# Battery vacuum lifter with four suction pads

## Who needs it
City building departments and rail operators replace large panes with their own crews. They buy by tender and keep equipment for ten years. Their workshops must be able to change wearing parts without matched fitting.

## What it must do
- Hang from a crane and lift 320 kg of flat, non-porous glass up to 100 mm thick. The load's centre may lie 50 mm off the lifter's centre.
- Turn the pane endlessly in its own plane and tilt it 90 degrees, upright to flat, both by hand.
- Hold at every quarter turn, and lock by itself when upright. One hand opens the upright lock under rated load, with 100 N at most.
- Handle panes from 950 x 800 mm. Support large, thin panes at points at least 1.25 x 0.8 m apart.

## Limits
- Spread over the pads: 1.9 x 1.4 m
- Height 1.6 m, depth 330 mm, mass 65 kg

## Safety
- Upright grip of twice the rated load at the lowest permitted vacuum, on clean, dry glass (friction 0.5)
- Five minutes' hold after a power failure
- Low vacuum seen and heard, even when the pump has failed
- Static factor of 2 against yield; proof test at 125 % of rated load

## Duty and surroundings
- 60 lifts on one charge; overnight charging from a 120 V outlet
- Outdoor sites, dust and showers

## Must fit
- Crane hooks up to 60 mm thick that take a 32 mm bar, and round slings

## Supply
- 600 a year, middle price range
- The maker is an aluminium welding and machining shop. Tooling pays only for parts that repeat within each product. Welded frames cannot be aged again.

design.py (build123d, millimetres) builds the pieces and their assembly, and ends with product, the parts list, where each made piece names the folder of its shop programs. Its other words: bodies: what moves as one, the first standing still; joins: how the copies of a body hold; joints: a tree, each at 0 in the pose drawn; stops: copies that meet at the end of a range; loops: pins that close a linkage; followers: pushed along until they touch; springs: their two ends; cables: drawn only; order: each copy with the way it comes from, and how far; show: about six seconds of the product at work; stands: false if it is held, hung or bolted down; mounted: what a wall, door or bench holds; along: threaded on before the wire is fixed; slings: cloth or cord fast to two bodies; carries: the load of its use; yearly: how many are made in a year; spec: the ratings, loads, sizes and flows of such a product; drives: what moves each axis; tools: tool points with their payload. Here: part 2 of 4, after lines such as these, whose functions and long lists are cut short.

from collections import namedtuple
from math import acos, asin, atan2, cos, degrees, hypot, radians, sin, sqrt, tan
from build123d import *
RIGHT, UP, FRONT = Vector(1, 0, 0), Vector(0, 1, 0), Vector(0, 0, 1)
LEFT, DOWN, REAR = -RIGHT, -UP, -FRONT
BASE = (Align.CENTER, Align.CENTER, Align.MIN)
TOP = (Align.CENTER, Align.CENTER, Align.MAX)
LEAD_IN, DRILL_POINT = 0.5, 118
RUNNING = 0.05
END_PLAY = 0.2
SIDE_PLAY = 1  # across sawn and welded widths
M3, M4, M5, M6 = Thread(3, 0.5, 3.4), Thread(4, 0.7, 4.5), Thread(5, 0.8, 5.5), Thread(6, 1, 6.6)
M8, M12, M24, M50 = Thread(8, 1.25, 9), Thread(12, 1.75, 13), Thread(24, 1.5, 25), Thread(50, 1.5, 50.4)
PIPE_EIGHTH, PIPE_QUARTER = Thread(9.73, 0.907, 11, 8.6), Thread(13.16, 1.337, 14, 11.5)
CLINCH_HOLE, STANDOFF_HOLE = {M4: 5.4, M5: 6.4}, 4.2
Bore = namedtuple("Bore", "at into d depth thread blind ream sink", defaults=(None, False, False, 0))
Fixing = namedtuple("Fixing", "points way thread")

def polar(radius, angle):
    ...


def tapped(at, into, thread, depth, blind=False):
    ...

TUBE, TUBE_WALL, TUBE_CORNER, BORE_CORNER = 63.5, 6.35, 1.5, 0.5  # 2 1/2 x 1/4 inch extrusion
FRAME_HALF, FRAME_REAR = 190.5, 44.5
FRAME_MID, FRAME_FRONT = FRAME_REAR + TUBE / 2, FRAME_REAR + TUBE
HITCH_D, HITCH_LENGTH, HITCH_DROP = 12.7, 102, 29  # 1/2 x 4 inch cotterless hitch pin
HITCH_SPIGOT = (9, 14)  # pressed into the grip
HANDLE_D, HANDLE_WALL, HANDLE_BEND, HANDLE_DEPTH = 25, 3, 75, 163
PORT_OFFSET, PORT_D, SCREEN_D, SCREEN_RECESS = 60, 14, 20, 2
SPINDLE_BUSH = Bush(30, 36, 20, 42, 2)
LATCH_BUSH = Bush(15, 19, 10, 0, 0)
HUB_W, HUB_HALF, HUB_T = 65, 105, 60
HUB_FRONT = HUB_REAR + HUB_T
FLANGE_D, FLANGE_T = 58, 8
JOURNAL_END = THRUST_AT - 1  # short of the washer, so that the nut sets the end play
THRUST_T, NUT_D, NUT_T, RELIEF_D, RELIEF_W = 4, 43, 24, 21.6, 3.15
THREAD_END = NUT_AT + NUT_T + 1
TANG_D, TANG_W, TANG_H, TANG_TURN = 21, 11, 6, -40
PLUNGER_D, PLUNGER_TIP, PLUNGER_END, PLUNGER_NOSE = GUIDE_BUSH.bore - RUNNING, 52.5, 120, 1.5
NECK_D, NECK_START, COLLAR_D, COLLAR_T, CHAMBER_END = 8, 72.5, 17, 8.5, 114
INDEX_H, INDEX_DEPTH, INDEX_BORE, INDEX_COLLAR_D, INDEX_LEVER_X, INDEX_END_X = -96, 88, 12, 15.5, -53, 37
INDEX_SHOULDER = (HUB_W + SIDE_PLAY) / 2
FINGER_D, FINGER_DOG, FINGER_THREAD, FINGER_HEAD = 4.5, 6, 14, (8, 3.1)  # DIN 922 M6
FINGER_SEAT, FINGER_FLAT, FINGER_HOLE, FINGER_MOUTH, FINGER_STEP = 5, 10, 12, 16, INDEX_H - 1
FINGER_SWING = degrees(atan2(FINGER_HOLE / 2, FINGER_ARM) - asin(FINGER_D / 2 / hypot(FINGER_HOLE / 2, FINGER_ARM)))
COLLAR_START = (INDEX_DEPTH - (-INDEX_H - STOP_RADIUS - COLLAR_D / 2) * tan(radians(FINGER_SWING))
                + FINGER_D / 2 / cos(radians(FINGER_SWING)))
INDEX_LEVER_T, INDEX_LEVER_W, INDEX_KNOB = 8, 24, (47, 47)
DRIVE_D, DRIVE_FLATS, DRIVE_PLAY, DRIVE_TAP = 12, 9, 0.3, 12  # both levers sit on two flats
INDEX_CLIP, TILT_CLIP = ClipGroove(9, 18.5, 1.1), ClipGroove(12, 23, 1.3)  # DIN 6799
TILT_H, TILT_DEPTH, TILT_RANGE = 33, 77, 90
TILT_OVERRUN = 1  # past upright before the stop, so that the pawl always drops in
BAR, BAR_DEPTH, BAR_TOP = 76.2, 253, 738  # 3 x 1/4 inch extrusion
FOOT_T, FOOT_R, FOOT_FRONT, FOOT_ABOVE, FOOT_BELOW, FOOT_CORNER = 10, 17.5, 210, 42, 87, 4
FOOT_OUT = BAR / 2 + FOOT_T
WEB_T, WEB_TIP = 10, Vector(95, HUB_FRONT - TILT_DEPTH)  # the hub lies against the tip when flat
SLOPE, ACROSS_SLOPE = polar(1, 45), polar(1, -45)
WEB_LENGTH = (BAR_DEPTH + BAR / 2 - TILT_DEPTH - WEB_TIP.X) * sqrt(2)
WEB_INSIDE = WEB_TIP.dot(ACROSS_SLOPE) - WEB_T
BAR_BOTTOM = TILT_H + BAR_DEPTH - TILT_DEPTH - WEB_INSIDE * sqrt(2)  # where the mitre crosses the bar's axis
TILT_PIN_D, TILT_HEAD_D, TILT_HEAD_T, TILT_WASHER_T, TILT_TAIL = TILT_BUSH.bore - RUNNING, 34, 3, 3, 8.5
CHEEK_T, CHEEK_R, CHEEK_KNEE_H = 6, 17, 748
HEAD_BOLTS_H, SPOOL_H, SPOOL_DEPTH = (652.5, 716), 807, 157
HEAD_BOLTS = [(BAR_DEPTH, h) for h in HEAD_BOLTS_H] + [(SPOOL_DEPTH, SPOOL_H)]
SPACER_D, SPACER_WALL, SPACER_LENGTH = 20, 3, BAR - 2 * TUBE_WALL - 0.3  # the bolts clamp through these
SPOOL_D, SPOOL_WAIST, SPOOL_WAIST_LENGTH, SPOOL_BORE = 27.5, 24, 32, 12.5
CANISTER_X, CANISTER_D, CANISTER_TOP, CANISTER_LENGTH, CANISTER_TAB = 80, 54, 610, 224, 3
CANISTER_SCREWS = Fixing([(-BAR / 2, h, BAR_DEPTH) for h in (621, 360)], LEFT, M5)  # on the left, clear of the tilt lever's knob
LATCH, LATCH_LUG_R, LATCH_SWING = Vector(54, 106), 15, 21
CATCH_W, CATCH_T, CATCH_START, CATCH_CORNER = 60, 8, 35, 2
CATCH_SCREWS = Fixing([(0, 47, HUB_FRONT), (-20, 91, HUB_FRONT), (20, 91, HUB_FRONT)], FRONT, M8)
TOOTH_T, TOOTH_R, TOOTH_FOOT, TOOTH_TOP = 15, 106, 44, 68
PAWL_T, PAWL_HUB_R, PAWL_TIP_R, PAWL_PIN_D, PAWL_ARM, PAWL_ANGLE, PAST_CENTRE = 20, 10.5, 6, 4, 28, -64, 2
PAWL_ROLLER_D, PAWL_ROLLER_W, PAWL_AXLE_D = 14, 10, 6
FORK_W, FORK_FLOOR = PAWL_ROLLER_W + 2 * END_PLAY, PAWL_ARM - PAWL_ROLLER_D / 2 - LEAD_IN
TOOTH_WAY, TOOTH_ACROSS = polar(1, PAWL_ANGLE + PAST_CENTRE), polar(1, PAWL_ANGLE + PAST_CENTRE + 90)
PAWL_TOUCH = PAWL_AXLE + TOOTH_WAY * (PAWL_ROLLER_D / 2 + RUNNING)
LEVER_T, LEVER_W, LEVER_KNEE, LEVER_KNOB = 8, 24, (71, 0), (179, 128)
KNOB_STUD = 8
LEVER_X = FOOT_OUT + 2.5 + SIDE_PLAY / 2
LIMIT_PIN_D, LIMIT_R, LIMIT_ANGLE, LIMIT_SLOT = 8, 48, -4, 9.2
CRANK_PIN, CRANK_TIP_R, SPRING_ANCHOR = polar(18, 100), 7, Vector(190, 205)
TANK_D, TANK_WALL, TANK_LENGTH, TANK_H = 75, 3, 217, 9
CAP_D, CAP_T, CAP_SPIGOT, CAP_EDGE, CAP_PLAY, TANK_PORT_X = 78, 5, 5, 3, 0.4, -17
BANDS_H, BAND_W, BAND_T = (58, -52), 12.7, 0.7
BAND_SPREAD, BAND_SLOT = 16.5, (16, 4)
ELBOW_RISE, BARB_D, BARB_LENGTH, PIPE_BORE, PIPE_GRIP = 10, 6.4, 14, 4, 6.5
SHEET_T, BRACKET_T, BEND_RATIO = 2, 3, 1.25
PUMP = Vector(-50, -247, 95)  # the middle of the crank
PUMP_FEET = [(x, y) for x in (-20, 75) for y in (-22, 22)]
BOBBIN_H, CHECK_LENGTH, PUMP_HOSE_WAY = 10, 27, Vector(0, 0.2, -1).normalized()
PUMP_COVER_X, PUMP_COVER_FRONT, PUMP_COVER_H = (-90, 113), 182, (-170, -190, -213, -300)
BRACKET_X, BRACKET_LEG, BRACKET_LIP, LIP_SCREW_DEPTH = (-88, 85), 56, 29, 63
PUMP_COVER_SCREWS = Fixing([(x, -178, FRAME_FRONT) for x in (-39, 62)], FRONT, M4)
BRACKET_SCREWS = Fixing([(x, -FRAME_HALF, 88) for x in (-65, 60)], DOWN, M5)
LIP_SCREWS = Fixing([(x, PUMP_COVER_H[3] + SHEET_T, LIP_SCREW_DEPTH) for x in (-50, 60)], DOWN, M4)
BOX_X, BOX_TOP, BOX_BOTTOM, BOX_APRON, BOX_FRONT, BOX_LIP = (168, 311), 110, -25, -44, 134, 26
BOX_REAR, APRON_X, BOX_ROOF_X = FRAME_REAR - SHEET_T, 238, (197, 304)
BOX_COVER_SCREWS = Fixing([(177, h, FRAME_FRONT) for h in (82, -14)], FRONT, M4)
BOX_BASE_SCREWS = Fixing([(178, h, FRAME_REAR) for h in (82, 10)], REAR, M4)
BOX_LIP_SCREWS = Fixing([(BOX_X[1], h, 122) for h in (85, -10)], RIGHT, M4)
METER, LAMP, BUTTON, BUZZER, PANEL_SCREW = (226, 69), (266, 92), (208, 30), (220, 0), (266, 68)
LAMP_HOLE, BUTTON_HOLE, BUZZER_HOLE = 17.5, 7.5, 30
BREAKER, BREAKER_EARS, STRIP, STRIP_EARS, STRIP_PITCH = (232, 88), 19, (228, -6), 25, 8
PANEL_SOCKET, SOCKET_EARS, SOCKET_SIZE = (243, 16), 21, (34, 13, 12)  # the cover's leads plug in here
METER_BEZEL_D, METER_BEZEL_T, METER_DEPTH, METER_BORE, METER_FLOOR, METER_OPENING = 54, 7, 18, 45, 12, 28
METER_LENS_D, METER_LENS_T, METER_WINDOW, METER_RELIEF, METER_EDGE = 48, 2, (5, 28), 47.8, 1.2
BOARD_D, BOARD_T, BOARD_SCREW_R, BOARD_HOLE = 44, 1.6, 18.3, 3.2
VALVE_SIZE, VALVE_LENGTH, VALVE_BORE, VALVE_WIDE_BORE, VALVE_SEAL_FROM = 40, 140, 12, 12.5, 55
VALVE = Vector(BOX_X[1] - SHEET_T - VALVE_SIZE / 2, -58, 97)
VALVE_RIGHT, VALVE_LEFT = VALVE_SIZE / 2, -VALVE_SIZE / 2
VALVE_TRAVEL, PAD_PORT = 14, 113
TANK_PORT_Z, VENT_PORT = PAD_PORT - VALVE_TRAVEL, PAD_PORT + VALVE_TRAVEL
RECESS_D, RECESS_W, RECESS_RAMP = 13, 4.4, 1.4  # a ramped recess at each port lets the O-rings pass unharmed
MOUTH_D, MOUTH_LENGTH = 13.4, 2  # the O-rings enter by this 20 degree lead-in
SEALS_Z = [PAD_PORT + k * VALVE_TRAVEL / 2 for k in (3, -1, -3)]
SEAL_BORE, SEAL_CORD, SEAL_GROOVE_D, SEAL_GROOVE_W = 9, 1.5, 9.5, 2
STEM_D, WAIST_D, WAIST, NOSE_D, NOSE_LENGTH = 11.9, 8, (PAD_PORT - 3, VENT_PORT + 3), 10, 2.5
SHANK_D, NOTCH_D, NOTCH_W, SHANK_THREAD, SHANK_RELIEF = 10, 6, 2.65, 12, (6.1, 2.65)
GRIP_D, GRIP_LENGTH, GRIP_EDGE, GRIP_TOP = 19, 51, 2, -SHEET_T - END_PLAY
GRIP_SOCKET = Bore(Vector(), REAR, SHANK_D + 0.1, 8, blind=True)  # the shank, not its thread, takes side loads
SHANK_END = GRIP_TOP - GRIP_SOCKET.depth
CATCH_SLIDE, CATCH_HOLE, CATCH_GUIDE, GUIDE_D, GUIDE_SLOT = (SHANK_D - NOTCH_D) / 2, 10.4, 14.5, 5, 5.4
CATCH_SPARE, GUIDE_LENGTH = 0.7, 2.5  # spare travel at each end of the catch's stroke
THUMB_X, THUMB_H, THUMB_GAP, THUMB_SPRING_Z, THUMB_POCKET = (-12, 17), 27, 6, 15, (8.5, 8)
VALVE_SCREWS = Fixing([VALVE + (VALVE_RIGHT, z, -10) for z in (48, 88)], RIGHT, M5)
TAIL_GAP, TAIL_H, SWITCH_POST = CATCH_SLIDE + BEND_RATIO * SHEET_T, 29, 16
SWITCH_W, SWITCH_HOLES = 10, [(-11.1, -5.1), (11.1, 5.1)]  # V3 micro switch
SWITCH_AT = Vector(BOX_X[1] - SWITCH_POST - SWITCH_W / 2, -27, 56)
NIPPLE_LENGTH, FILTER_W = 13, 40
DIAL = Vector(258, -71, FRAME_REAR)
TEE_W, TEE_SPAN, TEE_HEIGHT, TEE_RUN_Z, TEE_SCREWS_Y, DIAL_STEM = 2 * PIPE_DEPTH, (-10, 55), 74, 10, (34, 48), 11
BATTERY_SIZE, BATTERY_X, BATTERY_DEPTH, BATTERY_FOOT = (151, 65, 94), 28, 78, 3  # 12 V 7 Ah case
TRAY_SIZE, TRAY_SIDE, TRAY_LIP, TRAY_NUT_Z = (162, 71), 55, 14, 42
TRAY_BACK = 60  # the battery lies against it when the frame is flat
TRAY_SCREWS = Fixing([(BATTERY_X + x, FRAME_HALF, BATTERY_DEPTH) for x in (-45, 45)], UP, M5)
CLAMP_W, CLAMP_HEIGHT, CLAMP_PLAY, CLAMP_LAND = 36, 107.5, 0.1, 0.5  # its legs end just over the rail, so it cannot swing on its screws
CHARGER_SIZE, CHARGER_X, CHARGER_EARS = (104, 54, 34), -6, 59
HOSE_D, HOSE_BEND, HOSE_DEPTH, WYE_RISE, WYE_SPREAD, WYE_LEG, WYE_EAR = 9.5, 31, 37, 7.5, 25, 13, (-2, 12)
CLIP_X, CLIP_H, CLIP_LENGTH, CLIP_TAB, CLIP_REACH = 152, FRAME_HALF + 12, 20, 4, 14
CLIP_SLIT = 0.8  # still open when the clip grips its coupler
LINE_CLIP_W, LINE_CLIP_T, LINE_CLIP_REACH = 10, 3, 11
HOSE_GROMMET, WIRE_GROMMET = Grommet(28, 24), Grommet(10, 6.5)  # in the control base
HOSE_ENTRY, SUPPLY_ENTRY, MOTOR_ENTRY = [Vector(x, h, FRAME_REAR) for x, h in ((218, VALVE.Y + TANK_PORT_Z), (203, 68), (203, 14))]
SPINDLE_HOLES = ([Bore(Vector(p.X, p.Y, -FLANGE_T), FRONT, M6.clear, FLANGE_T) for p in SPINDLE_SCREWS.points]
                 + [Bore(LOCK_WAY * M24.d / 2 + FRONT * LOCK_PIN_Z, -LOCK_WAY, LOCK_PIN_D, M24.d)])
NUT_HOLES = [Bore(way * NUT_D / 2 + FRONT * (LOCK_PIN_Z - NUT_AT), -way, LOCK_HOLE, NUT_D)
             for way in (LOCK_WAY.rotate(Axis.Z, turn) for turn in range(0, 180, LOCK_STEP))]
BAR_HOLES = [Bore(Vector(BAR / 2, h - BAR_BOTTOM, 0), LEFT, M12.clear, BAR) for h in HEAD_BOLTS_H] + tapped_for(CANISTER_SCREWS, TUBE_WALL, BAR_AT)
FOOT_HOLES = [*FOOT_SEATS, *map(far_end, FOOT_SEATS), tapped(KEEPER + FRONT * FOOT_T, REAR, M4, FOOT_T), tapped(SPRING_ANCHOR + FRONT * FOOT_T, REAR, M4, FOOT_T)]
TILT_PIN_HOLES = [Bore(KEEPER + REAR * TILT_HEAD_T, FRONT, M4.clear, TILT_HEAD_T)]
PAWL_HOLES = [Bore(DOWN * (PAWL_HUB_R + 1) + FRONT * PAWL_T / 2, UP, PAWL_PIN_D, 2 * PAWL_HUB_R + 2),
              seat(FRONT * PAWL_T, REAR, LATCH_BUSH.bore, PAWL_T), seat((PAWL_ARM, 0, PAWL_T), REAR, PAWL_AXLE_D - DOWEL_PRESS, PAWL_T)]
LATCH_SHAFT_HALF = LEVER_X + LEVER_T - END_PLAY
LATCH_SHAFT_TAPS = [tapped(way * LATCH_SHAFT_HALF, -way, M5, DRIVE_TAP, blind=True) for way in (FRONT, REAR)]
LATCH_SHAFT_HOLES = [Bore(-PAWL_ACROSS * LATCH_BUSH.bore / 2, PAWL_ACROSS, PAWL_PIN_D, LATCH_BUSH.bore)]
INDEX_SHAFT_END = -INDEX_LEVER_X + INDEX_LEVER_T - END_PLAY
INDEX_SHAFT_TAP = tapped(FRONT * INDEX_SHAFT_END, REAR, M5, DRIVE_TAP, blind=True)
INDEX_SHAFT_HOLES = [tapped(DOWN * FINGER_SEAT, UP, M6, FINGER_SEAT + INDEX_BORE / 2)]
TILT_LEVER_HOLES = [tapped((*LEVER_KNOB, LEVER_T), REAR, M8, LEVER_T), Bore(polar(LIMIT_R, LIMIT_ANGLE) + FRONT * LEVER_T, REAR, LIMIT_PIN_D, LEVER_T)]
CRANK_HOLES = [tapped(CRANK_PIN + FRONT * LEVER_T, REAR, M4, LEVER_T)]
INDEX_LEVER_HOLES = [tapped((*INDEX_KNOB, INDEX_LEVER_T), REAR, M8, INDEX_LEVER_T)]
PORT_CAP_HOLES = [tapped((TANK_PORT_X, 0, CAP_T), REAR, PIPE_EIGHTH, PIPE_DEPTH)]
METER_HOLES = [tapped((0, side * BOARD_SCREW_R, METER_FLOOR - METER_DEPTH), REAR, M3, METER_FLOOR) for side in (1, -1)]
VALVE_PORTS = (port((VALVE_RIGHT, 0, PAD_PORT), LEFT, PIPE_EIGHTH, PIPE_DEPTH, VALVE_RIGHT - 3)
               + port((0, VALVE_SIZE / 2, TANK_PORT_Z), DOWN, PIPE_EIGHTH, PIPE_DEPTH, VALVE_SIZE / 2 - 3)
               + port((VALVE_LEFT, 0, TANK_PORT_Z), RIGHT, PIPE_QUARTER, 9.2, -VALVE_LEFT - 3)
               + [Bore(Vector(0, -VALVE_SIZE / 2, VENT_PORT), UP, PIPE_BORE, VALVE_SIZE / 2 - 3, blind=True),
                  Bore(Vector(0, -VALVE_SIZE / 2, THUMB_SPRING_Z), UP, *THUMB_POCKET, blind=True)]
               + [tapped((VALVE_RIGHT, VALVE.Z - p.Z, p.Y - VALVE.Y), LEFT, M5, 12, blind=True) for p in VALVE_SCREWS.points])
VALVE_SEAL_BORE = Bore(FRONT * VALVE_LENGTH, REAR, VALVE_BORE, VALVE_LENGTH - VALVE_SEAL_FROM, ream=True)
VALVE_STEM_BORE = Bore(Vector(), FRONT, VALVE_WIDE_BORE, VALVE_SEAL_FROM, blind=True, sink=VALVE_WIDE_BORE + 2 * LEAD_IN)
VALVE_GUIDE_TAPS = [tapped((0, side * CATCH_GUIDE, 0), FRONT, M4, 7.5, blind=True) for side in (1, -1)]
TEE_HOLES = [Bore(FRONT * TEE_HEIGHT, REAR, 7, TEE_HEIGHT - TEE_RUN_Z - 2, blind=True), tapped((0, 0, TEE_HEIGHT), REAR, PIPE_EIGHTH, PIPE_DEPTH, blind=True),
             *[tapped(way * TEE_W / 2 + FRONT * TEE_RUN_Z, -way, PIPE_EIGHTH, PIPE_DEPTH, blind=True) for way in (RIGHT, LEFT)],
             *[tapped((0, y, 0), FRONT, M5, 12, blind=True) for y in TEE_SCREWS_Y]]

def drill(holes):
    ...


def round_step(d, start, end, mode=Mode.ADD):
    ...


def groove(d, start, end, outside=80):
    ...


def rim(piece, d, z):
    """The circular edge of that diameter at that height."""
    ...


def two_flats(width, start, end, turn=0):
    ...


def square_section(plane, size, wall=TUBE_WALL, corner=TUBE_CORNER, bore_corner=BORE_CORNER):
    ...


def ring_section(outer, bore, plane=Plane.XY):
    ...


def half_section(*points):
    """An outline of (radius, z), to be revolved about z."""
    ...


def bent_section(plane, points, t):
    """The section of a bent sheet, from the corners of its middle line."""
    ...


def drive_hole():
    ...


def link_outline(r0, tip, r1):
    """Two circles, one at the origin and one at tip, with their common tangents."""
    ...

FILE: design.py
def make_spindle_blank():
    journal = SPINDLE_BUSH.bore - RUNNING
    with BuildPart() as spindle:
        round_step(FLANGE_D, -FLANGE_T, 0)
        round_step(journal, 0, JOURNAL_END)
        round_step(M24.d, JOURNAL_END, THREAD_END)
        round_step(TANG_D, THREAD_END, THREAD_END + TANG_H)
        revolve(half_section((TANG_D / 2, THREAD_END), (M24.d / 2, THREAD_END), (M24.d / 2, THREAD_END - M24.pitch)), Axis.Z, mode=Mode.SUBTRACT)
        chamfer(rim(spindle, journal, JOURNAL_END) + rim(spindle, FLANGE_D, -FLANGE_T) + rim(spindle, TANG_D, THREAD_END + TANG_H), LEAD_IN)
    return spindle.part


def make_spindle():
    with BuildPart() as spindle:
        add(make_spindle_blank())
        groove(RELIEF_D, JOURNAL_END, JOURNAL_END + RELIEF_W)
        two_flats(TANG_W, THREAD_END, THREAD_END + TANG_H, TANG_TURN)
        drill(SPINDLE_HOLES)
    return spindle.part


def make_spindle_nut():
    with BuildPart() as nut:
        extrude(ring_section(NUT_D, M24.d), NUT_T)
        chamfer(rim(nut, NUT_D, NUT_T) + rim(nut, M24.d, NUT_T), 1)
        drill(NUT_HOLES)
    return nut.part


def make_plunger():
    neck, collar, length = NECK_START - PLUNGER_TIP, COLLAR_START - PLUNGER_TIP, PLUNGER_END - PLUNGER_TIP
    with BuildPart() as plunger:
        round_step(PLUNGER_D, 0, length)
        round_step(COLLAR_D, collar, collar + COLLAR_T)
        fillet(rim(plunger, PLUNGER_D, collar + COLLAR_T), 0.8)
        chamfer(rim(plunger, PLUNGER_D, 0), PLUNGER_NOSE)
        chamfer(rim(plunger, PLUNGER_D, length), LEAD_IN)
        groove(NECK_D, neck, collar)
    return plunger.part


def make_index_blank():
    journal = INDEX_BORE - RUNNING
    with BuildPart() as shaft:
        round_step(journal, -INDEX_END_X, INDEX_SHOULDER)
        round_step(INDEX_COLLAR_D, INDEX_SHOULDER, -INDEX_LEVER_X)
        round_step(DRIVE_D - RUNNING, -INDEX_LEVER_X, INDEX_SHAFT_END)
        chamfer(rim(shaft, journal, -INDEX_END_X) + rim(shaft, DRIVE_D - RUNNING, INDEX_SHAFT_END), LEAD_IN)
    return shaft.part


def make_index_shaft():
    """z runs to the left from the hub's middle; the finger points along y."""
    with BuildPart() as shaft:
        add(make_index_blank())
        groove(INDEX_CLIP.d, -INDEX_SHOULDER - INDEX_CLIP.t - RUNNING, -INDEX_SHOULDER)
        two_flats(DRIVE_FLATS, -INDEX_LEVER_X, INDEX_SHAFT_END, -FINGER_SWING)
        with Locations(DOWN * FINGER_SEAT):
            Box(INDEX_BORE, INDEX_BORE, FINGER_FLAT, align=(Align.CENTER, Align.MAX, Align.CENTER), mode=Mode.SUBTRACT)
        drill([*INDEX_SHAFT_HOLES, INDEX_SHAFT_TAP])
    return shaft.part


def make_rotation_lever():
    with BuildPart() as lever:
        with BuildSketch():
            add(link_outline(INDEX_LEVER_W / 2, INDEX_KNOB, INDEX_LEVER_W / 2 - 1))
            add(drive_hole(), mode=Mode.SUBTRACT)
        extrude(amount=INDEX_LEVER_T)
        drill(INDEX_LEVER_HOLES)
    return lever.part


# ======== Lift bar and tilt latch
def make_lift_bar():
    with BuildPart() as bar:
        extrude(square_section(Plane.XZ.offset(BAR_BOTTOM - BAR_TOP), BAR), BAR_TOP - BAR_BOTTOM + BAR)
        split(bisect_by=Plane((0, 0, 0), z_dir=UP + REAR))
        drill(BAR_HOLES)
    return bar.part


def make_foot_plate():
    trim = degrees((LIMIT_SLOT - LIMIT_PIN_D) / 2 / LIMIT_R)
    with BuildPart() as plate:
        with BuildSketch() as outline:
            Polygon((-FOOT_R, -FOOT_R), (FOOT_BELOW - FOOT_R, -FOOT_R), (FOOT_FRONT, FOOT_FRONT - FOOT_BELOW),
                    (FOOT_FRONT, FOOT_FRONT + FOOT_ABOVE), (-FOOT_R, FOOT_ABOVE - FOOT_R), align=None)
            with Locations(LATCH):
                Circle(LATCH_LUG_R)
            heel = outline.vertices().sort_by_distance((-FOOT_R, -FOOT_R, 0))
            fillet(heel[1:], FOOT_CORNER)
            fillet(outline.vertices().sort_by_distance((-FOOT_R, -FOOT_R, 0))[0], FOOT_R)
            SlotArc(Edge.make_circle(LIMIT_R, Plane(LATCH), LIMIT_ANGLE + trim, LIMIT_ANGLE + LATCH_SWING - trim), LIMIT_SLOT, mode=Mode.SUBTRACT)
        extrude(amount=FOOT_T)
        drill(FOOT_HOLES)
    return plate.part


def make_foot_web():
    with BuildPart() as web:
        Box(WEB_LENGTH, BAR, WEB_T, align=(Align.MIN, Align.CENTER, Align.MIN))
    return web.part


def make_head_cheek():
    """Drawn as (d, h) about the spool."""
    bolts = [(d - SPOOL_DEPTH, h - SPOOL_H) for d, h in HEAD_BOLTS]
    with BuildPart() as cheek:
        with BuildSketch():
            Polygon(*bolts, (0, CHEEK_KNEE_H - SPOOL_H), align=None)
            offset(amount=CHEEK_R)
            with Locations(*bolts):
                Circle(M12.clear / 2, mode=Mode.SUBTRACT)
        extrude(amount=CHEEK_T)
    return cheek.part


def make_head_spacer():
    with BuildPart() as spacer:
        extrude(ring_section(SPACER_D, SPACER_D - 2 * SPACER_WALL), SPACER_LENGTH)
    return spacer.part


def make_lift_spool():
    r, half = SPOOL_D / 2, SPOOL_WAIST_LENGTH / 2
    with BuildPart() as spool:
        with BuildSketch(Plane.XZ):
            with BuildLine():
                Polyline((r, half), (r, BAR / 2), (SPOOL_BORE / 2, BAR / 2), (SPOOL_BORE / 2, -BAR / 2), (r, -BAR / 2), (r, -half))
                ThreePointArc((r, -half), (SPOOL_WAIST / 2, 0), (r, half))
            make_face()
        revolve(axis=Axis.Z)
        chamfer(rim(spool, SPOOL_D, BAR / 2) + rim(spool, SPOOL_D, -BAR / 2), LEAD_IN)
    return spool.part


TILT_GROOVE = 2 * FOOT_OUT + TILT_WASHER_T + SIDE_PLAY


def make_tilt_pin():
    with BuildPart() as pin:
        round_step(TILT_HEAD_D, -TILT_HEAD_T, 0)
        round_step(TILT_PIN_D, 0, 2 * FOOT_OUT + TILT_TAIL)
        chamfer(rim(pin, TILT_PIN_D, 2 * FOOT_OUT + TILT_TAIL) + rim(pin, TILT_HEAD_D, -TILT_HEAD_T), LEAD_IN)
        groove(TILT_CLIP.d, TILT_GROOVE, TILT_GROOVE + TILT_CLIP.t + RUNNING)
        drill(TILT_PIN_HOLES)
    return pin.part


def make_catch_plate():
    with BuildPart() as plate:
        with BuildSketch():
            with Locations((0, (HUB_HALF + CATCH_START) / 2)):
                RectangleRounded(CATCH_W, HUB_HALF - CATCH_START, CATCH_CORNER)
            with Locations(*[p[:2] for p in CATCH_SCREWS.points]):
                Circle(M8.clear / 2, mode=Mode.SUBTRACT)
        extrude(amount=CATCH_T)
    return plate.part


def tooth_corners():
    """Root and crest of the face that the pawl bears on; crest and heel of the back, which meets the web just past upright."""
    along = PAWL_TOUCH.dot(TOOTH_ACROSS)
    root = PAWL_TOUCH + TOOTH_ACROSS * ((TOOTH_TOP - PAWL_TOUCH.Y) / TOOTH_ACROSS.Y)
    crest = PAWL_TOUCH + TOOTH_ACROSS * (sqrt(along ** 2 + TOOTH_R ** 2 - PAWL_TOUCH.length ** 2) - along)
    slope, across = SLOPE.rotate(Axis.Z, TILT_OVERRUN), ACROSS_SLOPE.rotate(Axis.Z, TILT_OVERRUN)
    back = across * WEB_INSIDE + slope * sqrt(TOOTH_R ** 2 - WEB_INSIDE ** 2)
    return root, crest, back, back - slope * ((back.Y - TOOTH_FOOT) / slope.Y)


def make_catch_tooth():
    seat = HUB_FRONT + CATCH_T - TILT_DEPTH
    root, crest, back, heel = tooth_corners()
    with BuildPart() as tooth:
        with BuildSketch():
            with BuildLine():
                Polyline(crest, root, (seat, TOOTH_TOP), (seat, TOOTH_FOOT), heel, back)
                RadiusArc(back, crest, -TOOTH_R)
            make_face()
        extrude(amount=TOOTH_T, dir=FRONT)
    return tooth.part


def pawl_outline():
    return link_outline(PAWL_HUB_R, (PAWL_ARM, 0), PAWL_TIP_R)


def make_pawl():
    """It points along x and ends in a fork for its roller."""
    with BuildPart() as pawl:
        extrude(pawl_outline(), PAWL_T)
        with Locations((FORK_FLOOR, 0, PAWL_T / 2)):
            Box(PAWL_ARM, 2 * PAWL_HUB_R, FORK_W, align=(Align.MIN, Align.CENTER, Align.CENTER), mode=Mode.SUBTRACT)
        drill(PAWL_HOLES)
    return pawl.part


def make_pawl_roller():
    with BuildPart() as roller:
        extrude(ring_section(PAWL_ROLLER_D, PAWL_AXLE_D + RUNNING), PAWL_ROLLER_W)
    return roller.part


def make_latch_shaft_blank():
    with BuildPart() as shaft:
        round_step(DRIVE_D - RUNNING, -LATCH_SHAFT_HALF, LATCH_SHAFT_HALF)
        round_step(LATCH_BUSH.bore - RUNNING, -LEVER_X, LEVER_X)
        for side in (1, -1):
            chamfer(rim(shaft, DRIVE_D - RUNNING, side * LATCH_SHAFT_HALF) + rim(shaft, LATCH_BUSH.bore - RUNNING, side * LEVER_X), LEAD_IN)
    return shaft.part


def make_latch_shaft():
    with BuildPart() as shaft:
        add(make_latch_shaft_blank())
        two_flats(DRIVE_FLATS, LEVER_X, LATCH_SHAFT_HALF)
        two_flats(DRIVE_FLATS, -LATCH_SHAFT_HALF, -LEVER_X)
        drill(LATCH_SHAFT_HOLES + LATCH_SHAFT_TAPS)
    return shaft.part


def make_tilt_lever():
    with BuildPart() as lever:
        with BuildSketch():
            with BuildLine() as spine:
                FilletPolyline((0, 0), LEVER_KNEE, LEVER_KNOB, radius=LEVER_W)
            SlotArc(spine.wire(), LEVER_W)
            add(drive_hole(), mode=Mode.SUBTRACT)
        extrude(amount=LEVER_T, dir=FRONT)
        drill(TILT_LEVER_HOLES)
    return lever.part


def make_spring_crank():
    with BuildPart() as crank:
        with BuildSketch():
            add(link_outline(LEVER_W / 2, CRANK_PIN, CRANK_TIP_R))
            add(drive_hole(), mode=Mode.SUBTRACT)
        extrude(amount=LEVER_T)
        drill(CRANK_HOLES)
    return crank.part


# ======== Tank
def make_tank_tube():
    with BuildPart() as tube:
        extrude(ring_section(TANK_D, TANK_D - 2 * TANK_WALL), TANK_LENGTH / 2, both=True)
    return tube.part


def make_tank_cap():
    spigot = TANK_D - 2 * TANK_WALL - CAP_PLAY
    with BuildPart() as cap:
        round_step(CAP_D, 0, CAP_T)
        round_step(spigot, -CAP_SPIGOT, 0)
        fillet(rim(cap, CAP_D, CAP_T), CAP_EDGE)
        chamfer(rim(cap, spigot, -CAP_SPIGOT), LEAD_IN)
    return cap.part


def make_tank_port_cap():
    with BuildPart() as cap:
        add(make_tank_cap())
        drill(PORT_CAP_HOLES)
    return cap.part


# ======== Sheet metal. Each piece lies with one face on z = 0.
def pierce(fixing, origin, d, depth):
    drill([Bore(Vector(p) - origin - fixing.way * depth, fixing.way, d, 2 * depth) for p in fixing.points])


def flange(plane, edge, side, span, height):
    """A flange that rises from a sheet on z = 0, with its outside at edge."""
    middle = edge - side * SHEET_T / 2
    root = middle - side * (BEND_RATIO + 2) * SHEET_T
    extrude(bent_section(plane.offset(span[0]), [(root, SHEET_T / 2), (middle, SHEET_T / 2), (middle, height)], SHEET_T), span[1] - span[0], dir=plane.z_dir)


BEND_ZONE = (BEND_RATIO + 1) * SHEET_T
BRACKET_AT = Vector(0, -FRAME_HALF, FRAME_REAR)
PUMP_COVER_AT = Vector(0, PUMP_COVER_H[2], PUMP_COVER_FRONT - SHEET_T)
BOX_BASE_AT, BOX_COVER_AT = Vector(FRAME_HALF, 0, BOX_REAR), Vector(FRAME_HALF, 0, BOX_FRONT - SHEET_T)
BOBBIN_SCREWS = Fixing([(PUMP.X + x, PUMP.Y + y, FRAME_REAR + BRACKET_T) for x, y in PUMP_FEET], REAR, M4)
SWITCH_SCREWS = Fixing([SWITCH_AT + (SWITCH_W / 2, h, d) for h, d in SWITCH_HOLES], LEFT, M3)
SWITCH_POST_HOLES = [Bore(p + RIGHT * SWITCH_POST - BOX_BASE_AT, LEFT, STANDOFF_HOLE, SHEET_T) for p in SWITCH_SCREWS.points]
BREAKER_SCREWS = Fixing([(BREAKER[0] + side * BREAKER_EARS, BREAKER[1], FRAME_REAR) for side in (1, -1)], FRONT, M3)
STRIP_SCREWS = Fixing([(STRIP[0] + side * STRIP_EARS, STRIP[1], FRAME_REAR) for side in (1, -1)], FRONT, M3)
SOCKET_SCREWS = Fixing([(PANEL_SOCKET[0] + side * SOCKET_EARS, PANEL_SOCKET[1], FRAME_REAR) for side in (1, -1)], FRONT, M3)
BLOCK_SCREWS = Fixing(BREAKER_SCREWS.points + STRIP_SCREWS.points + SOCKET_SCREWS.points, FRONT, M3)
TEE_SCREWS = Fixing([DIAL + UP * y for y in TEE_SCREWS_Y], REAR, M5)


def make_pump_bracket():
    half, low = BRACKET_T / 2, PUMP_COVER_H[3] + SHEET_T + FRAME_HALF
    with BuildPart() as bracket:
        line = [(-half, BRACKET_LEG), (-half, half), (low + half, half), (low + half, BRACKET_LIP)]
        extrude(bent_section(Plane.YZ.offset(BRACKET_X[0]), line, BRACKET_T), BRACKET_X[1] - BRACKET_X[0], dir=RIGHT)
        pierce(BRACKET_SCREWS, BRACKET_AT, M5.clear, BRACKET_T)
        pierce(BOBBIN_SCREWS, BRACKET_AT, M4.clear, BRACKET_T)
        pierce(LIP_SCREWS, BRACKET_AT, CLINCH_HOLE[M4], BRACKET_T)
    return bracket.part


def make_pump_cover():
    half, (top, knee, brow, bottom) = SHEET_T / 2, PUMP_COVER_H
    line = [(top, FRAME_FRONT + half), (knee, FRAME_FRONT + half), (brow, PUMP_COVER_FRONT - half),
            (bottom + half, PUMP_COVER_FRONT - half), (bottom + half, FRAME_REAR + 2 * BRACKET_T)]
    with BuildPart() as cover:
        section = bent_section(Plane.YZ.offset(PUMP_COVER_X[0]), [(h - PUMP_COVER_AT.Y, d - PUMP_COVER_AT.Z) for h, d in line], SHEET_T)
        extrude(section, PUMP_COVER_X[1] - PUMP_COVER_X[0], dir=RIGHT)
        pierce(PUMP_COVER_SCREWS, PUMP_COVER_AT, M4.clear, SHEET_T)
        pierce(LIP_SCREWS, PUMP_COVER_AT, M4.clear, SHEET_T)
    return cover.part


def make_control_base(drilled=SWITCH_POST_HOLES):
    left, right, apron, roof = BOX_X[0] - FRAME_HALF, BOX_X[1] - FRAME_HALF, APRON_X - FRAME_HALF, [x - FRAME_HALF for x in BOX_ROOF_X]
    height, flat_x, flat_y = BOX_FRONT - BOX_REAR - BEND_ZONE - LEAD_IN, right - BEND_ZONE, BOX_TOP - BEND_ZONE
    with BuildPart() as base:
        with BuildSketch():
            Polygon((left, BOX_BOTTOM), (apron - BOX_BOTTOM + BOX_APRON, BOX_BOTTOM), (apron, BOX_APRON), (flat_x, BOX_APRON), (flat_x, flat_y), (left, flat_y), align=None)
        extrude(amount=SHEET_T)
        flange(Plane.XZ, right, 1, (-flat_y, -BOX_APRON), height)
        flange(Plane.YZ, BOX_TOP, 1, roof, height)
        for fixing in (BOX_BASE_SCREWS, TEE_SCREWS, VALVE_SCREWS, BLOCK_SCREWS):
            pierce(fixing, BOX_BASE_AT, fixing.thread.clear, SHEET_T)
        pierce(BOX_LIP_SCREWS, BOX_BASE_AT, CLINCH_HOLE[M4], SHEET_T)
        drill(drilled)
        drill([Bore(entry - BOX_BASE_AT, REAR, size.hole, SHEET_T)
               for entry, size in ((HOSE_ENTRY, HOSE_GROMMET), (SUPPLY_ENTRY, WIRE_GROMMET), (MOTOR_ENTRY, WIRE_GROMMET))])
        drill([Bore(VALVE + (VALVE_RIGHT, PAD_PORT, 0) - BOX_BASE_AT, RIGHT, PIPE_EIGHTH.clear, SHEET_T)])
    return base.part


def make_control_cover():
    half, low = SHEET_T / 2, FRAME_FRONT + SHEET_T / 2 - BOX_COVER_AT.Z
    lip = BOX_X[1] - FRAME_HALF + half
    with BuildPart() as cover:
        line = [(BOX_X[0] - FRAME_HALF, low), (half, low), (half, half), (lip, half), (lip, SHEET_T - BOX_LIP)]
        extrude(bent_section(Plane.XZ.offset(-BOX_BOTTOM), line, SHEET_T), BOX_TOP - BOX_BOTTOM, dir=UP)
        pierce(BOX_COVER_SCREWS, BOX_COVER_AT, M4.clear, SHEET_T)
        pierce(BOX_LIP_SCREWS, BOX_COVER_AT, M4.clear, SHEET_T)
        panel = ((METER, M50.clear), (LAMP, LAMP_HOLE), (BUTTON, BUTTON_HOLE), (BUZZER, BUZZER_HOLE), (PANEL_SCREW, M4.clear))
        drill([Bore(Vector(x - FRAME_HALF, h), FRONT, d, SHEET_T) for (x, h), d in panel])
    return cover.part


def make_battery_tray():
    """z is up, and y points to the rear."""
    half_x, half_y = TRAY_SIZE[0] / 2, TRAY_SIZE[1] / 2
    inset = BEND_ZONE + SHEET_T
    with BuildPart() as tray:
        Box(2 * (half_x - BEND_ZONE), 2 * (half_y - BEND_ZONE), SHEET_T, align=BASE)
        for side in (1, -1):
            flange(Plane.XZ, side * half_x, side, (-CLAMP_W / 2, CLAMP_W / 2), TRAY_SIDE)
            flange(Plane.YZ, side * half_y, side, (inset - half_x, half_x - inset), TRAY_BACK if side > 0 else TRAY_LIP)
        drill([Bore(Vector(p[0] - BATTERY_X, 0), FRONT, M5.clear, SHEET_T) for p in TRAY_SCREWS.points])
        drill([Bore(Vector(-half_x, 0, TRAY_NUT_Z), RIGHT, CLINCH_HOLE[M5], 2 * half_x)])
    return tray.part

def make_battery_clamp():
    """z is up from the underside of its top. Two thumb screws pin its legs to the tray; with them out, it lifts straight off."""
    half, leg, rail = SHEET_T / 2, TRAY_SIZE[0] / 2 + CLAMP_PLAY + SHEET_T / 2, SHEET_T - CLAMP_HEIGHT
    with BuildPart() as clamp:
        line = [(-leg, rail + CLAMP_LAND), (-leg, half), (leg, half), (leg, rail + CLAMP_LAND)]
        extrude(bent_section(Plane.XZ, line, SHEET_T), CLAMP_W / 2, both=True)
        drill([Bore(Vector(-leg - half, 0, rail + TRAY_NUT_Z), RIGHT, M5.clear, 2 * leg + SHEET_T)])
        drill([Bore(Vector(CHARGER_X + side * CHARGER_EARS, 0), FRONT, CLINCH_HOLE[M4], SHEET_T) for side in (1, -1)])
    return clamp.part


# ======== Hand valve, gauge tee and battery meter
def port_recess(z):
    half = RECESS_W / 2
    return [(VALVE_BORE / 2, z + half + RECESS_RAMP), (RECESS_D / 2, z + half), (RECESS_D / 2, z - half), (VALVE_BORE / 2, z - half - RECESS_RAMP)]


def valve_recesses():
    """The lead-in at the mouth, and a recess at each port."""
    mouth = [(VALVE_BORE / 2, VALVE_LENGTH + 1 + MOUTH_LENGTH), (MOUTH_D / 2, VALVE_LENGTH + 1), (MOUTH_D / 2, VALVE_LENGTH), (VALVE_BORE / 2, VALVE_LENGTH - MOUTH_LENGTH)]
    return [mouth, *[port_recess(z) for z in (VENT_PORT, PAD_PORT, TANK_PORT_Z)]]


def make_valve_body():
    with BuildPart() as body:
        Box(VALVE_SIZE, VALVE_SIZE, VALVE_LENGTH, align=BASE)
        drill([VALVE_SEAL_BORE, VALVE_STEM_BORE, *VALVE_GUIDE_TAPS, *VALVE_PORTS])
        for outline in valve_recesses():
            revolve(half_section(*outline), Axis.Z, mode=Mode.SUBTRACT)
    return body.part


def make_spool_blank():
    shoulder, tip = VALVE_TRAVEL, SHANK_END - SHANK_THREAD
    with BuildPart() as spool:
        round_step(STEM_D, shoulder, VALVE_LENGTH - NOSE_LENGTH)
        with Locations((0, 0, VALVE_LENGTH)):
            Cone(STEM_D / 2, NOSE_D / 2, NOSE_LENGTH, align=TOP)
        round_step(SHANK_D, SHANK_END, shoulder)
        round_step(M8.d, tip, SHANK_END)
        chamfer(rim(spool, M8.d, tip), 1)
    return spool.part


def make_valve_spool():
    with BuildPart() as spool:
        add(make_spool_blank())
        groove(WAIST_D, *WAIST)
        for z in SEALS_Z:
            groove(SEAL_GROOVE_D, z - SEAL_GROOVE_W / 2, z + SEAL_GROOVE_W / 2)
        groove(NOTCH_D, VALVE_TRAVEL - NOTCH_W, VALVE_TRAVEL)
        groove(SHANK_RELIEF[0], SHANK_END - SHANK_RELIEF[1], SHANK_END)
    return spool.part


GRIP_TAP = tapped((0, 0, 0), REAR, M8, GRIP_SOCKET.depth + SHANK_THREAD + 3, blind=True)


def make_valve_handle():
    with BuildPart() as grip:
        round_step(GRIP_D, -GRIP_LENGTH, 0)
        chamfer(rim(grip, GRIP_D, -GRIP_LENGTH), GRIP_EDGE)
        chamfer(rim(grip, GRIP_D, 0), LEAD_IN)
        drill([GRIP_TAP, GRIP_SOCKET])
    return grip.part


def make_valve_catch():
    """Slides toward -y into the spool's notch; the thumb presses its front end back, and its tail works the power switch."""
    half = SHEET_T / 2
    thumb, tail = -VALVE_SIZE / 2 - THUMB_GAP - half, VALVE_SIZE / 2 + TAIL_GAP + half
    play = (GUIDE_SLOT - GUIDE_D) / 2
    with BuildPart() as catch:
        line = [(tail, TAIL_H), (tail, half), (thumb, half), (thumb, THUMB_H)]
        extrude(bent_section(Plane.YZ.offset(THUMB_X[0]), line, SHEET_T), THUMB_X[1] - THUMB_X[0], dir=RIGHT)
        with BuildSketch():
            with Locations((0, (SHANK_D - CATCH_HOLE - CATCH_SPARE) / 2)):
                SlotCenterToCenter(CATCH_SPARE, CATCH_HOLE, rotation=90)
            with Locations(*[(0, side * CATCH_GUIDE + CATCH_SLIDE / 2) for side in (1, -1)]):
                SlotCenterToCenter(CATCH_SLIDE + 2 * (CATCH_SPARE - play), GUIDE_SLOT, rotation=90)
        extrude(amount=SHEET_T, mode=Mode.SUBTRACT)
    return catch.part


def make_gauge_tee():
    with BuildPart() as tee:
        with Locations((0, sum(TEE_SPAN) / 2)):
            Box(TEE_W, TEE_SPAN[1] - TEE_SPAN[0], TEE_HEIGHT, align=BASE)
        drill(TEE_HOLES)
    return tee.part


METER_SEAT = METER_BEZEL_T - 2 * METER_LENS_T - 1


def make_meter_case():
    with BuildPart() as case:
        round_step(METER_BEZEL_D, 0, METER_BEZEL_T)
        round_step(M50.d, -METER_DEPTH, 0)
        chamfer(rim(case, METER_BEZEL_D, METER_BEZEL_T) + rim(case, M50.d, -METER_DEPTH), METER_EDGE)
        groove(METER_RELIEF, -SHEET_T, 0)
        round_step(METER_OPENING, -METER_DEPTH, 0, Mode.SUBTRACT)
        round_step(METER_BORE, METER_FLOOR - METER_DEPTH, METER_BEZEL_T, Mode.SUBTRACT)
        round_step(METER_LENS_D + END_PLAY, METER_SEAT, METER_BEZEL_T, Mode.SUBTRACT)
        drill(METER_HOLES)
    return case.part


def make_meter_face():
    with BuildPart() as face:
        with BuildSketch():
            Circle(METER_LENS_D / 2)
            RectangleRounded(*METER_WINDOW, 1, mode=Mode.SUBTRACT)
        extrude(amount=METER_LENS_T)
    return face.part


def make_meter_lens():
    with BuildPart() as lens:
        round_step(METER_LENS_D, 0, METER_LENS_T)
    return lens.part


def make_meter_board():
    with BuildPart() as board:
        round_step(BOARD_D, 0, BOARD_T)
        with Locations((0, BOARD_SCREW_R), (0, -BOARD_SCREW_R)):
            Hole(BOARD_HOLE / 2)
    return board.part


# ======== Standard fasteners. A screw's origin is under its head, or on top of it if countersunk.
def hexagon(across, start, end, mode=Mode.ADD):
    with BuildSketch(Plane.XY.offset(start)) as section:
        RegularPolygon(across / 2, 6, major_radius=False)
    extrude(section.sketch, end - start, mode=mode)


def block(size, at=(0, 0, 0), corner=0, mode=Mode.ADD):
    """A box that stands on at, with its upright edges rounded."""
    with BuildSketch(Plane(at)) as section:
        RectangleRounded(size[0], size[1], corner) if corner else Rectangle(size[0], size[1])
    extrude(section.sketch, size[2], mode=mode)


def shank(d, length):
    end = min(0.12 * d, 0.6)
    return [(d / 2, -length + end), (d / 2 - end, -length), (0, -length)]


def make_cap_screw(d, length):
    head, key = {4: (7, 3), 5: (8.5, 4), 6: (10, 5)}[d]
    with BuildPart() as screw:
        revolve(half_section((0, d), (0.45 * head, d), (head / 2, 0.9 * d), (head / 2, 0), (d / 2, 0), *shank(d, length)), Axis.Z)
        hexagon(key, 0.45 * d, d, Mode.SUBTRACT)
    return screw.part


def dome_head(d, length, head, edge, top, height):
    with BuildSketch(Plane.XZ) as section:
        with BuildLine():
            Polyline((head / 2, edge), (head / 2, 0), (d / 2, 0), *shank(d, length), (0, height), (top / 2, height))
            RadiusArc((top / 2, height), (head / 2, edge), 0.6 * head)
        make_face()
    revolve(section.sketch, Axis.Z)


def make_button_screw(d, length):
    head, top, key = {5: (9.5, 3.8, 3), 8: (14, 6, 5)}[d]
    with BuildPart() as screw:
        dome_head(d, length, head, 0.08 * d, top, 0.55 * d)
        hexagon(key, 0.2 * d, d, Mode.SUBTRACT)
    return screw.part


def make_pan_screw(d, length):
    head, edge, top, height = {3: (5.6, 1.1, 3.2, 2.4), 4: (8, 1.4, 4.9, 3.1), 5: (9.5, 1.7, 5.7, 3.7)}[d]
    with BuildPart() as screw:
        dome_head(d, length, head, edge, top, height)
        block((0.9 * d, 0.22 * d, d), (0, 0, 0.4 * height), mode=Mode.SUBTRACT)
        block((0.22 * d, 0.9 * d, d), (0, 0, 0.4 * height), mode=Mode.SUBTRACT)
    return screw.part


def make_countersunk_screw(d, length):
    with BuildPart() as screw:
        revolve(half_section((0, 0), (1.12 * d, 0), (d / 2, -0.62 * d), *shank(d, length)), Axis.Z)
        hexagon(0.625 * d, -0.45 * d, 0, Mode.SUBTRACT)
    return screw.part


def make_shoulder_screw(d, length, thread, grip, head, height, key):
    with BuildPart() as screw:
        revolve(half_section((0, height), (head / 2 - LEAD_IN, height), (head / 2, height - LEAD_IN), (head / 2, 0), (d / 2, 0),
                             (d / 2, -length), (thread.d / 2, -length), *shank(thread.d, length + grip)), Axis.Z)
        hexagon(key, 0.4 * height, height, Mode.SUBTRACT)
    return screw.part


def make_finger():
    (head, height), end = FINGER_HEAD, FINGER_THREAD + FINGER_DOG
    with BuildPart() as screw:
        revolve(half_section((0, height), (head / 2 - LEAD_IN, height), (head / 2, height - LEAD_IN), (head / 2, 0), (M6.d / 2, 0),
                             (M6.d / 2, 1 - FINGER_THREAD), (FINGER_D / 2, -FINGER_THREAD), *shank(FINGER_D, end)), Axis.Z)
        block((head, 1, height), (0, 0, height / 2), mode=Mode.SUBTRACT)
    return screw.part


def make_thumb_screw():
    with BuildPart() as screw:
        revolve(half_section((0, 11.5), (9.5, 11.5), (10, 11), (10, 8), (9.5, 7.5), (5, 7.5), (5, 0), (M5.d / 2, 0), *shank(M5.d, 6)), Axis.Z)
    return screw.part


def make_grease_nipple():
    with BuildPart() as nipple:
        round_step(M6.d, -5, 0)
        hexagon(7, 0, 3)
        with Locations((0, 0, 3)):
            Cone(1, 2.8, 1.8, align=TOP, mode=Mode.SUBTRACT)
    return nipple.part


def chamfered_hexagon(across, height):
    r, cut = across / 2, 0.06 * across
    hexagon(across, 0, height)
    revolve(half_section((r, 0), (r + 2 * cut, 0), (r + 2 * cut, 1.5 * cut)), Axis.Z, mode=Mode.SUBTRACT)
    revolve(half_section((r, height), (r + 2 * cut, height - 1.5 * cut), (r + 2 * cut, height)), Axis.Z, mode=Mode.SUBTRACT)


def make_head_bolt():
    with BuildPart() as bolt:
        chamfered_hexagon(18, 7.5)
        revolve(half_section((0, 0), (M12.d / 2, 0), *shank(M12.d, 110)), Axis.Z)
    return bolt.part


def make_lock_nut(d, across, height, total):
    with BuildPart() as nut:
        chamfered_hexagon(across, height)
        with Locations((0, 0, height)):
            Cone(0.47 * across, 0.4 * across, total - height, align=BASE)
        round_step(d, 0, total, Mode.SUBTRACT)
    return nut.part


def make_ring(bore, outer, t):
    with BuildPart() as ring:
        extrude(ring_section(outer, bore), t)
    return ring.part


def make_stepped_nut(d, *steps):
    with BuildPart() as nut:
        for outer, start, end in steps:
            extrude(ring_section(outer, d, Plane.XY.offset(start)), end - start)
    return nut.part


def make_pin(d, length, bore=0):
    with BuildPart() as pin:
        round_step(d, 0, length)
        chamfer(pin.edges().filter_by(GeomType.CIRCLE), LEAD_IN)
        if bore:
            round_step(bore, 0, length, Mode.SUBTRACT)
    return pin.part


def make_e_clip(size):
    with BuildPart() as clip:
        with BuildSketch():
            add(ring_section(size.outer, size.d))
            Rectangle(size.outer, 0.85 * size.d, align=(Align.MIN, Align.CENTER), mode=Mode.SUBTRACT)
        extrude(amount=size.t)
    return clip.part


def make_o_ring():
    with BuildPart() as ring:
        Torus((SEAL_BORE + SEAL_CORD) / 2, SEAL_CORD / 2)
    return ring.part


def make_hitch_pin():
    with BuildPart() as pin:
        round_step(HITCH_D, -HITCH_LENGTH, 0)
        round_step(HITCH_SPIGOT[0], 0, HITCH_SPIGOT[1])
        chamfer(rim(pin, HITCH_D, -HITCH_LENGTH), 1.2)
        with Locations((HITCH_D / 2 - 1.5, 0, 8 - HITCH_LENGTH)):
            Sphere(2)
    return pin.part


def make_hitch_grip():
    with BuildPart() as grip:
        revolve(half_section((0, 0), (8, 0), (8, 17), (10, 20), (16, 21), (16, 23), (4, 23), (4, 28), (13, 28), (13, 30), (9, 31), (0, 31)), Axis.Z)
        round_step(HITCH_SPIGOT[0] - 0.03, 0, HITCH_SPIGOT[1] + 1, Mode.SUBTRACT)
    return grip.part


# ======== Bought fittings
def make_tube_plug(size):
    bore = size - 2 * TUBE_WALL
    with BuildPart() as plug:
        block((size, size, 4), corner=3)
        chamfer(plug.edges().group_by(Axis.Z)[-1], 2.5)
        block((bore, bore, 11), (0, 0, -11), 3)
        block((bore - 5, bore - 5, 11), (0, 0, -11), 1, Mode.SUBTRACT)
    return plug.part


def make_handle_cap():
    with BuildPart() as cap:
        round_step(HANDLE_D + 4, -20, 2)
        fillet(rim(cap, HANDLE_D + 4, 2), 3)
        round_step(HANDLE_D - 0.6, -20, 0, Mode.SUBTRACT)
    return cap.part


def make_knob():
    with BuildPart() as knob:
        with BuildSketch(Plane.XZ):
            with BuildLine():
                Polyline((0, 37), (0, -KNOB_STUD), (M8.d / 2, -KNOB_STUD), (M8.d / 2, 0), (7.5, 0))
                Spline((7.5, 0), (14, 20), (0, 37), tangents=((0.5, 1), (-1, 0)))
            make_face()
        revolve(axis=Axis.Z)
    return knob.part


def make_grommet(size):
    with BuildPart() as grommet:
        r, bore = size.hole / 2, size.opening / 2
        revolve(half_section((bore + 1, 1.5), (bore, 0), (bore, -SHEET_T), (bore + 1, -SHEET_T - 1.5), (r, -SHEET_T - 1.5), (r + 0.8, -SHEET_T),
                             (r, -SHEET_T), (r, 0), (r + 2.5, 0), (r + 2, 1.5)), Axis.Z)
    return grommet.part


def make_canister():
    """It hangs from z = 0; the lift bar lies toward -x."""
    wall, tab = BAR / 2 - CANISTER_X, BAR / 2 - CANISTER_X + CANISTER_TAB
    upper, lower = [p[1] - CANISTER_TOP for p in CANISTER_SCREWS.points]
    with BuildPart() as canister:
        round_step(CANISTER_D, -CANISTER_LENGTH, 0)
        fillet(rim(canister, CANISTER_D, 0), 8)
        with BuildSketch(Plane.XZ):
            Polygon((wall, upper + 9), (wall, -6), (-25, -22), (-15, -22), (-15, 0), (tab, 0), (tab, upper + 9), align=None)
            Polygon((wall, lower - 9), (tab, lower - 9), (tab, -208), (-24, -196), (-24, -190), (wall, -206), align=None)
        extrude(amount=9, both=True)
        round_step(CANISTER_D - 5, -CANISTER_LENGTH, -5, Mode.SUBTRACT)
        drill([Bore(Vector(wall, 0, z), RIGHT, M5.clear, CANISTER_TAB) for z in (upper, lower)])
    return canister.part


def make_canister_cap():
    with BuildPart() as cap:
        revolve(half_section((27, 15), (33, 15), (33, -18), (24, -34), (24, -84), (21, -87), (0, -87), (0, -84), (21, -84), (21, -33), (24.5, -15), (24.5, 0), (27, 0)), Axis.Z)
        with Locations((0, 0, -82)), PolarLocations(24, 10):
            Box(3, 4, 44, align=BASE)
    return cap.part


def make_sling():
    """Its eye is choked round the spool's waist."""
    r, t, top, half = SPOOL_D / 2, 7, 73, 18
    with BuildPart() as sling:
        with BuildSketch(Plane.YZ):
            add(link_outline(r + t, (0, top / 2), t + 1))
            Rectangle(2 * t, top, align=(Align.CENTER, Align.MIN))
        extrude(amount=half, both=True)
        with BuildSketch() as eye:
            with BuildLine():
                shoulder, span = r + END_PLAY, SPOOL_WAIST_LENGTH / 2
                Polyline((span, shoulder), (half, shoulder), (half, 0), (-half, 0), (-half, shoulder), (-span, shoulder))
                ThreePointArc((-span, shoulder), (0, SPOOL_WAIST / 2 + END_PLAY), (span, shoulder))
            make_face()
        revolve(eye.sketch, Axis.X, mode=Mode.SUBTRACT)
    return sling.part


def barb(start, way):
    with BuildSketch(Plane(start, z_dir=way)) as root:
        Circle(BARB_D / 2)
    extrude(root.sketch, BARB_LENGTH)
    with Locations(Plane(start, z_dir=way)), Locations((0, 0, 4), (0, 0, 9)):
        Cone(BARB_D / 2 + 0.5, BARB_D / 2, 4, align=BASE)


ELBOW_HALF, BARB_HEX = 6, 4


def make_elbow(rise, bore):
    """R 1/8 along -z, 1/4 inch barb along x."""
    with BuildPart() as elbow:
        round_step(PIPE_EIGHTH.d, -PIPE_GRIP, rise)
        block((2 * ELBOW_HALF,) * 3, (0, 0, rise - ELBOW_HALF), 1.5)
        barb((ELBOW_HALF, 0, rise), RIGHT)
        round_step(PIPE_BORE + 1, -PIPE_GRIP, rise + 3, Mode.SUBTRACT)
        drill([Bore(FRONT * rise, RIGHT, bore, ELBOW_HALF + BARB_LENGTH)])
    return elbow.part


def make_barb():
    with BuildPart() as fitting:
        round_step(PIPE_EIGHTH.d, -PIPE_GRIP, 0)
        hexagon(12, 0, BARB_HEX)
        barb((0, 0, BARB_HEX), FRONT)
        round_step(PIPE_BORE, -PIPE_GRIP, BARB_HEX + BARB_LENGTH, Mode.SUBTRACT)
    return fitting.part


def make_coupler():
    with BuildPart() as coupler:
        round_step(HOSE_D, -CLIP_LENGTH / 2, CLIP_LENGTH / 2)
        for way in (FRONT, REAR):
            barb(way * CLIP_LENGTH / 2, way)
        Cylinder(PIPE_BORE / 2, CLIP_LENGTH + 2 * BARB_LENGTH, mode=Mode.SUBTRACT)
    return coupler.part


def make_hose_clip():
    """A P-clip: its screw draws the two leaves of the tab together, and so closes the eye."""
    eye = Plane((0, CLIP_REACH, CLIP_H - FRAME_HALF), z_dir=RIGHT)
    with BuildPart() as clip:
        block((CLIP_LENGTH, CLIP_REACH + 6, CLIP_TAB), (0, CLIP_REACH / 2 - 3, 0))
        block((CLIP_LENGTH, 8, CLIP_H - FRAME_HALF), (0, CLIP_REACH, 0))
        with Locations(eye):
            Cylinder(HOSE_D / 2 + 2.5, CLIP_LENGTH)
            Cylinder(HOSE_D / 2, CLIP_LENGTH, mode=Mode.SUBTRACT)
        with BuildSketch(Plane.YZ):
            with Locations((CLIP_REACH + CLIP_SLIT / 2, (CLIP_TAB - CLIP_SLIT) / 2)):
                Rectangle(2 * CLIP_REACH, CLIP_SLIT, align=(Align.MAX, Align.MIN))
                Rectangle(CLIP_SLIT, CLIP_H - FRAME_HALF, align=(Align.MAX, Align.MIN))
        extrude(amount=CLIP_LENGTH / 2, both=True, mode=Mode.SUBTRACT)
        round_step(M4.clear, 0, CLIP_TAB, Mode.SUBTRACT)
    return clip.part


def line_clip_tab():
    block((LINE_CLIP_W, LINE_CLIP_REACH + LINE_CLIP_W / 2, LINE_CLIP_T), (0, LINE_CLIP_REACH / 2 + LINE_CLIP_W / 4, 0), 2)
    drill([Bore(UP * LINE_CLIP_REACH, FRONT, M4.clear, LINE_CLIP_T)])


def make_line_clip():
    """The hose runs along x."""
    with BuildPart() as clip:
        line_clip_tab()
        with Locations(Plane((0, 0, FRAME_REAR - HOSE_DEPTH), z_dir=RIGHT)):
            Cylinder(HOSE_D / 2 + 2, LINE_CLIP_W)
            Cylinder(HOSE_D / 2, LINE_CLIP_W, mode=Mode.SUBTRACT)
    return clip.part


def make_wire_clip():
    """Two wires run along x."""
    with BuildPart() as clip:
        line_clip_tab()
        block((LINE_CLIP_W, 11, 5))
        block((LINE_CLIP_W, 7, 3.3), mode=Mode.SUBTRACT)
    return clip.part


WYE_WAYS = [LEFT, polar(1, WYE_SPREAD), polar(1, -WYE_SPREAD)]
WYE_EAR_T = 3


def make_wye():
    middle = FRONT * WYE_RISE
    with BuildPart() as wye:
        block((10, WYE_EAR[1] + 8, WYE_EAR_T), (WYE_EAR[0], WYE_EAR[1] / 2 + 1, 0), 3)
        round_step(13, 0, 2 * WYE_RISE - 2)
        for way in WYE_WAYS:
            with Locations(Plane(middle, z_dir=way)):
                Cylinder(4.2, WYE_LEG, align=BASE)
            barb(middle + way * WYE_LEG, way)
        round_step(6, WYE_RISE - 3, WYE_RISE + 3, Mode.SUBTRACT)
        drill([Bore(middle + way * 2, way, PIPE_BORE, WYE_LEG + BARB_LENGTH) for way in WYE_WAYS] + [Bore(Vector(WYE_EAR), FRONT, M4.clear, WYE_EAR_T)])
    return wye.part


def make_nipple():
    with BuildPart() as nipple:
        round_step(PIPE_EIGHTH.d, -PIPE_GRIP, NIPPLE_LENGTH + PIPE_GRIP)
        hexagon(12, SHEET_T + 3, NIPPLE_LENGTH - 2)
        round_step(PIPE_BORE + 1, -PIPE_GRIP, NIPPLE_LENGTH + PIPE_GRIP, Mode.SUBTRACT)
    return nipple.part


def make_check_valve():
    with BuildPart() as valve:
        round_step(PIPE_EIGHTH.d, -PIPE_GRIP, 0)
        hexagon(14, 0, CHECK_LENGTH)
        round_step(PIPE_BORE, -PIPE_GRIP, CHECK_LENGTH, Mode.SUBTRACT)
        round_step(PIPE_EIGHTH.d, CHECK_LENGTH - 8, CHECK_LENGTH, Mode.SUBTRACT)
    return valve.part


def make_pad_screen():
    with BuildPart() as screen:
        round_step(SCREEN_D + 0.6, 0, 1)
        with GridLocations(2.4, 2.4, 3, 3):  # No. 60 mesh
            Box(2, 2, 2, mode=Mode.SUBTRACT)
    return screen.part


def make_band_clamp():
    """About the tank's axis; the frame's wall lies toward +x."""
    r, inside = TANK_D / 2, CAP_D / 2 + TUBE_WALL
    leave = Vector(CAP_D / 2 - BAND_T, BAND_SPREAD)
    touch = polar(r, degrees(atan2(leave.Y, leave.X) + acos(r / leave.length)))
    with BuildPart() as clamp:
        with BuildSketch():
            with BuildLine():
                Polyline(touch, leave, (inside, BAND_SPREAD), (inside, -BAND_SPREAD), (leave.X, -leave.Y), (touch.X, -touch.Y))
                ThreePointArc((touch.X, -touch.Y), (-r, 0), touch)
            held = make_face(mode=Mode.PRIVATE)
            offset(held, BAND_T, kind=Kind.INTERSECTION, mode=Mode.ADD)
            add(held, mode=Mode.SUBTRACT)
        extrude(amount=BAND_W / 2, both=True)
        with Locations(Plane((-r - 5.5, 0, 0), z_dir=UP)):
            Cylinder(5, 20)
            with Locations((0, 0, -13)):
                Cylinder(4, 6)
        block((3, 16, BAND_W - 2), (-r - 1.7, 0, 1 - BAND_W / 2))
    return clamp.part


def make_filter_head():
    with BuildPart() as head:
        block((FILTER_W, 36, 20), (0, 0, -8), 5)
        round_step(37, -14, -8)
        round_step(28, -14, -10, Mode.SUBTRACT)
        for side, down in ((1, 10), (-1, 0)):
            drill([Bore(RIGHT * side * FILTER_W / 2, LEFT * side, PIPE_EIGHTH.d, 8), Bore(RIGHT * side * FILTER_W / 2, LEFT * side, 4.5, FILTER_W / 2 - down),
                   Bore(Vector(down, 0, 3), REAR, 5.5, 14)])
    return head.part
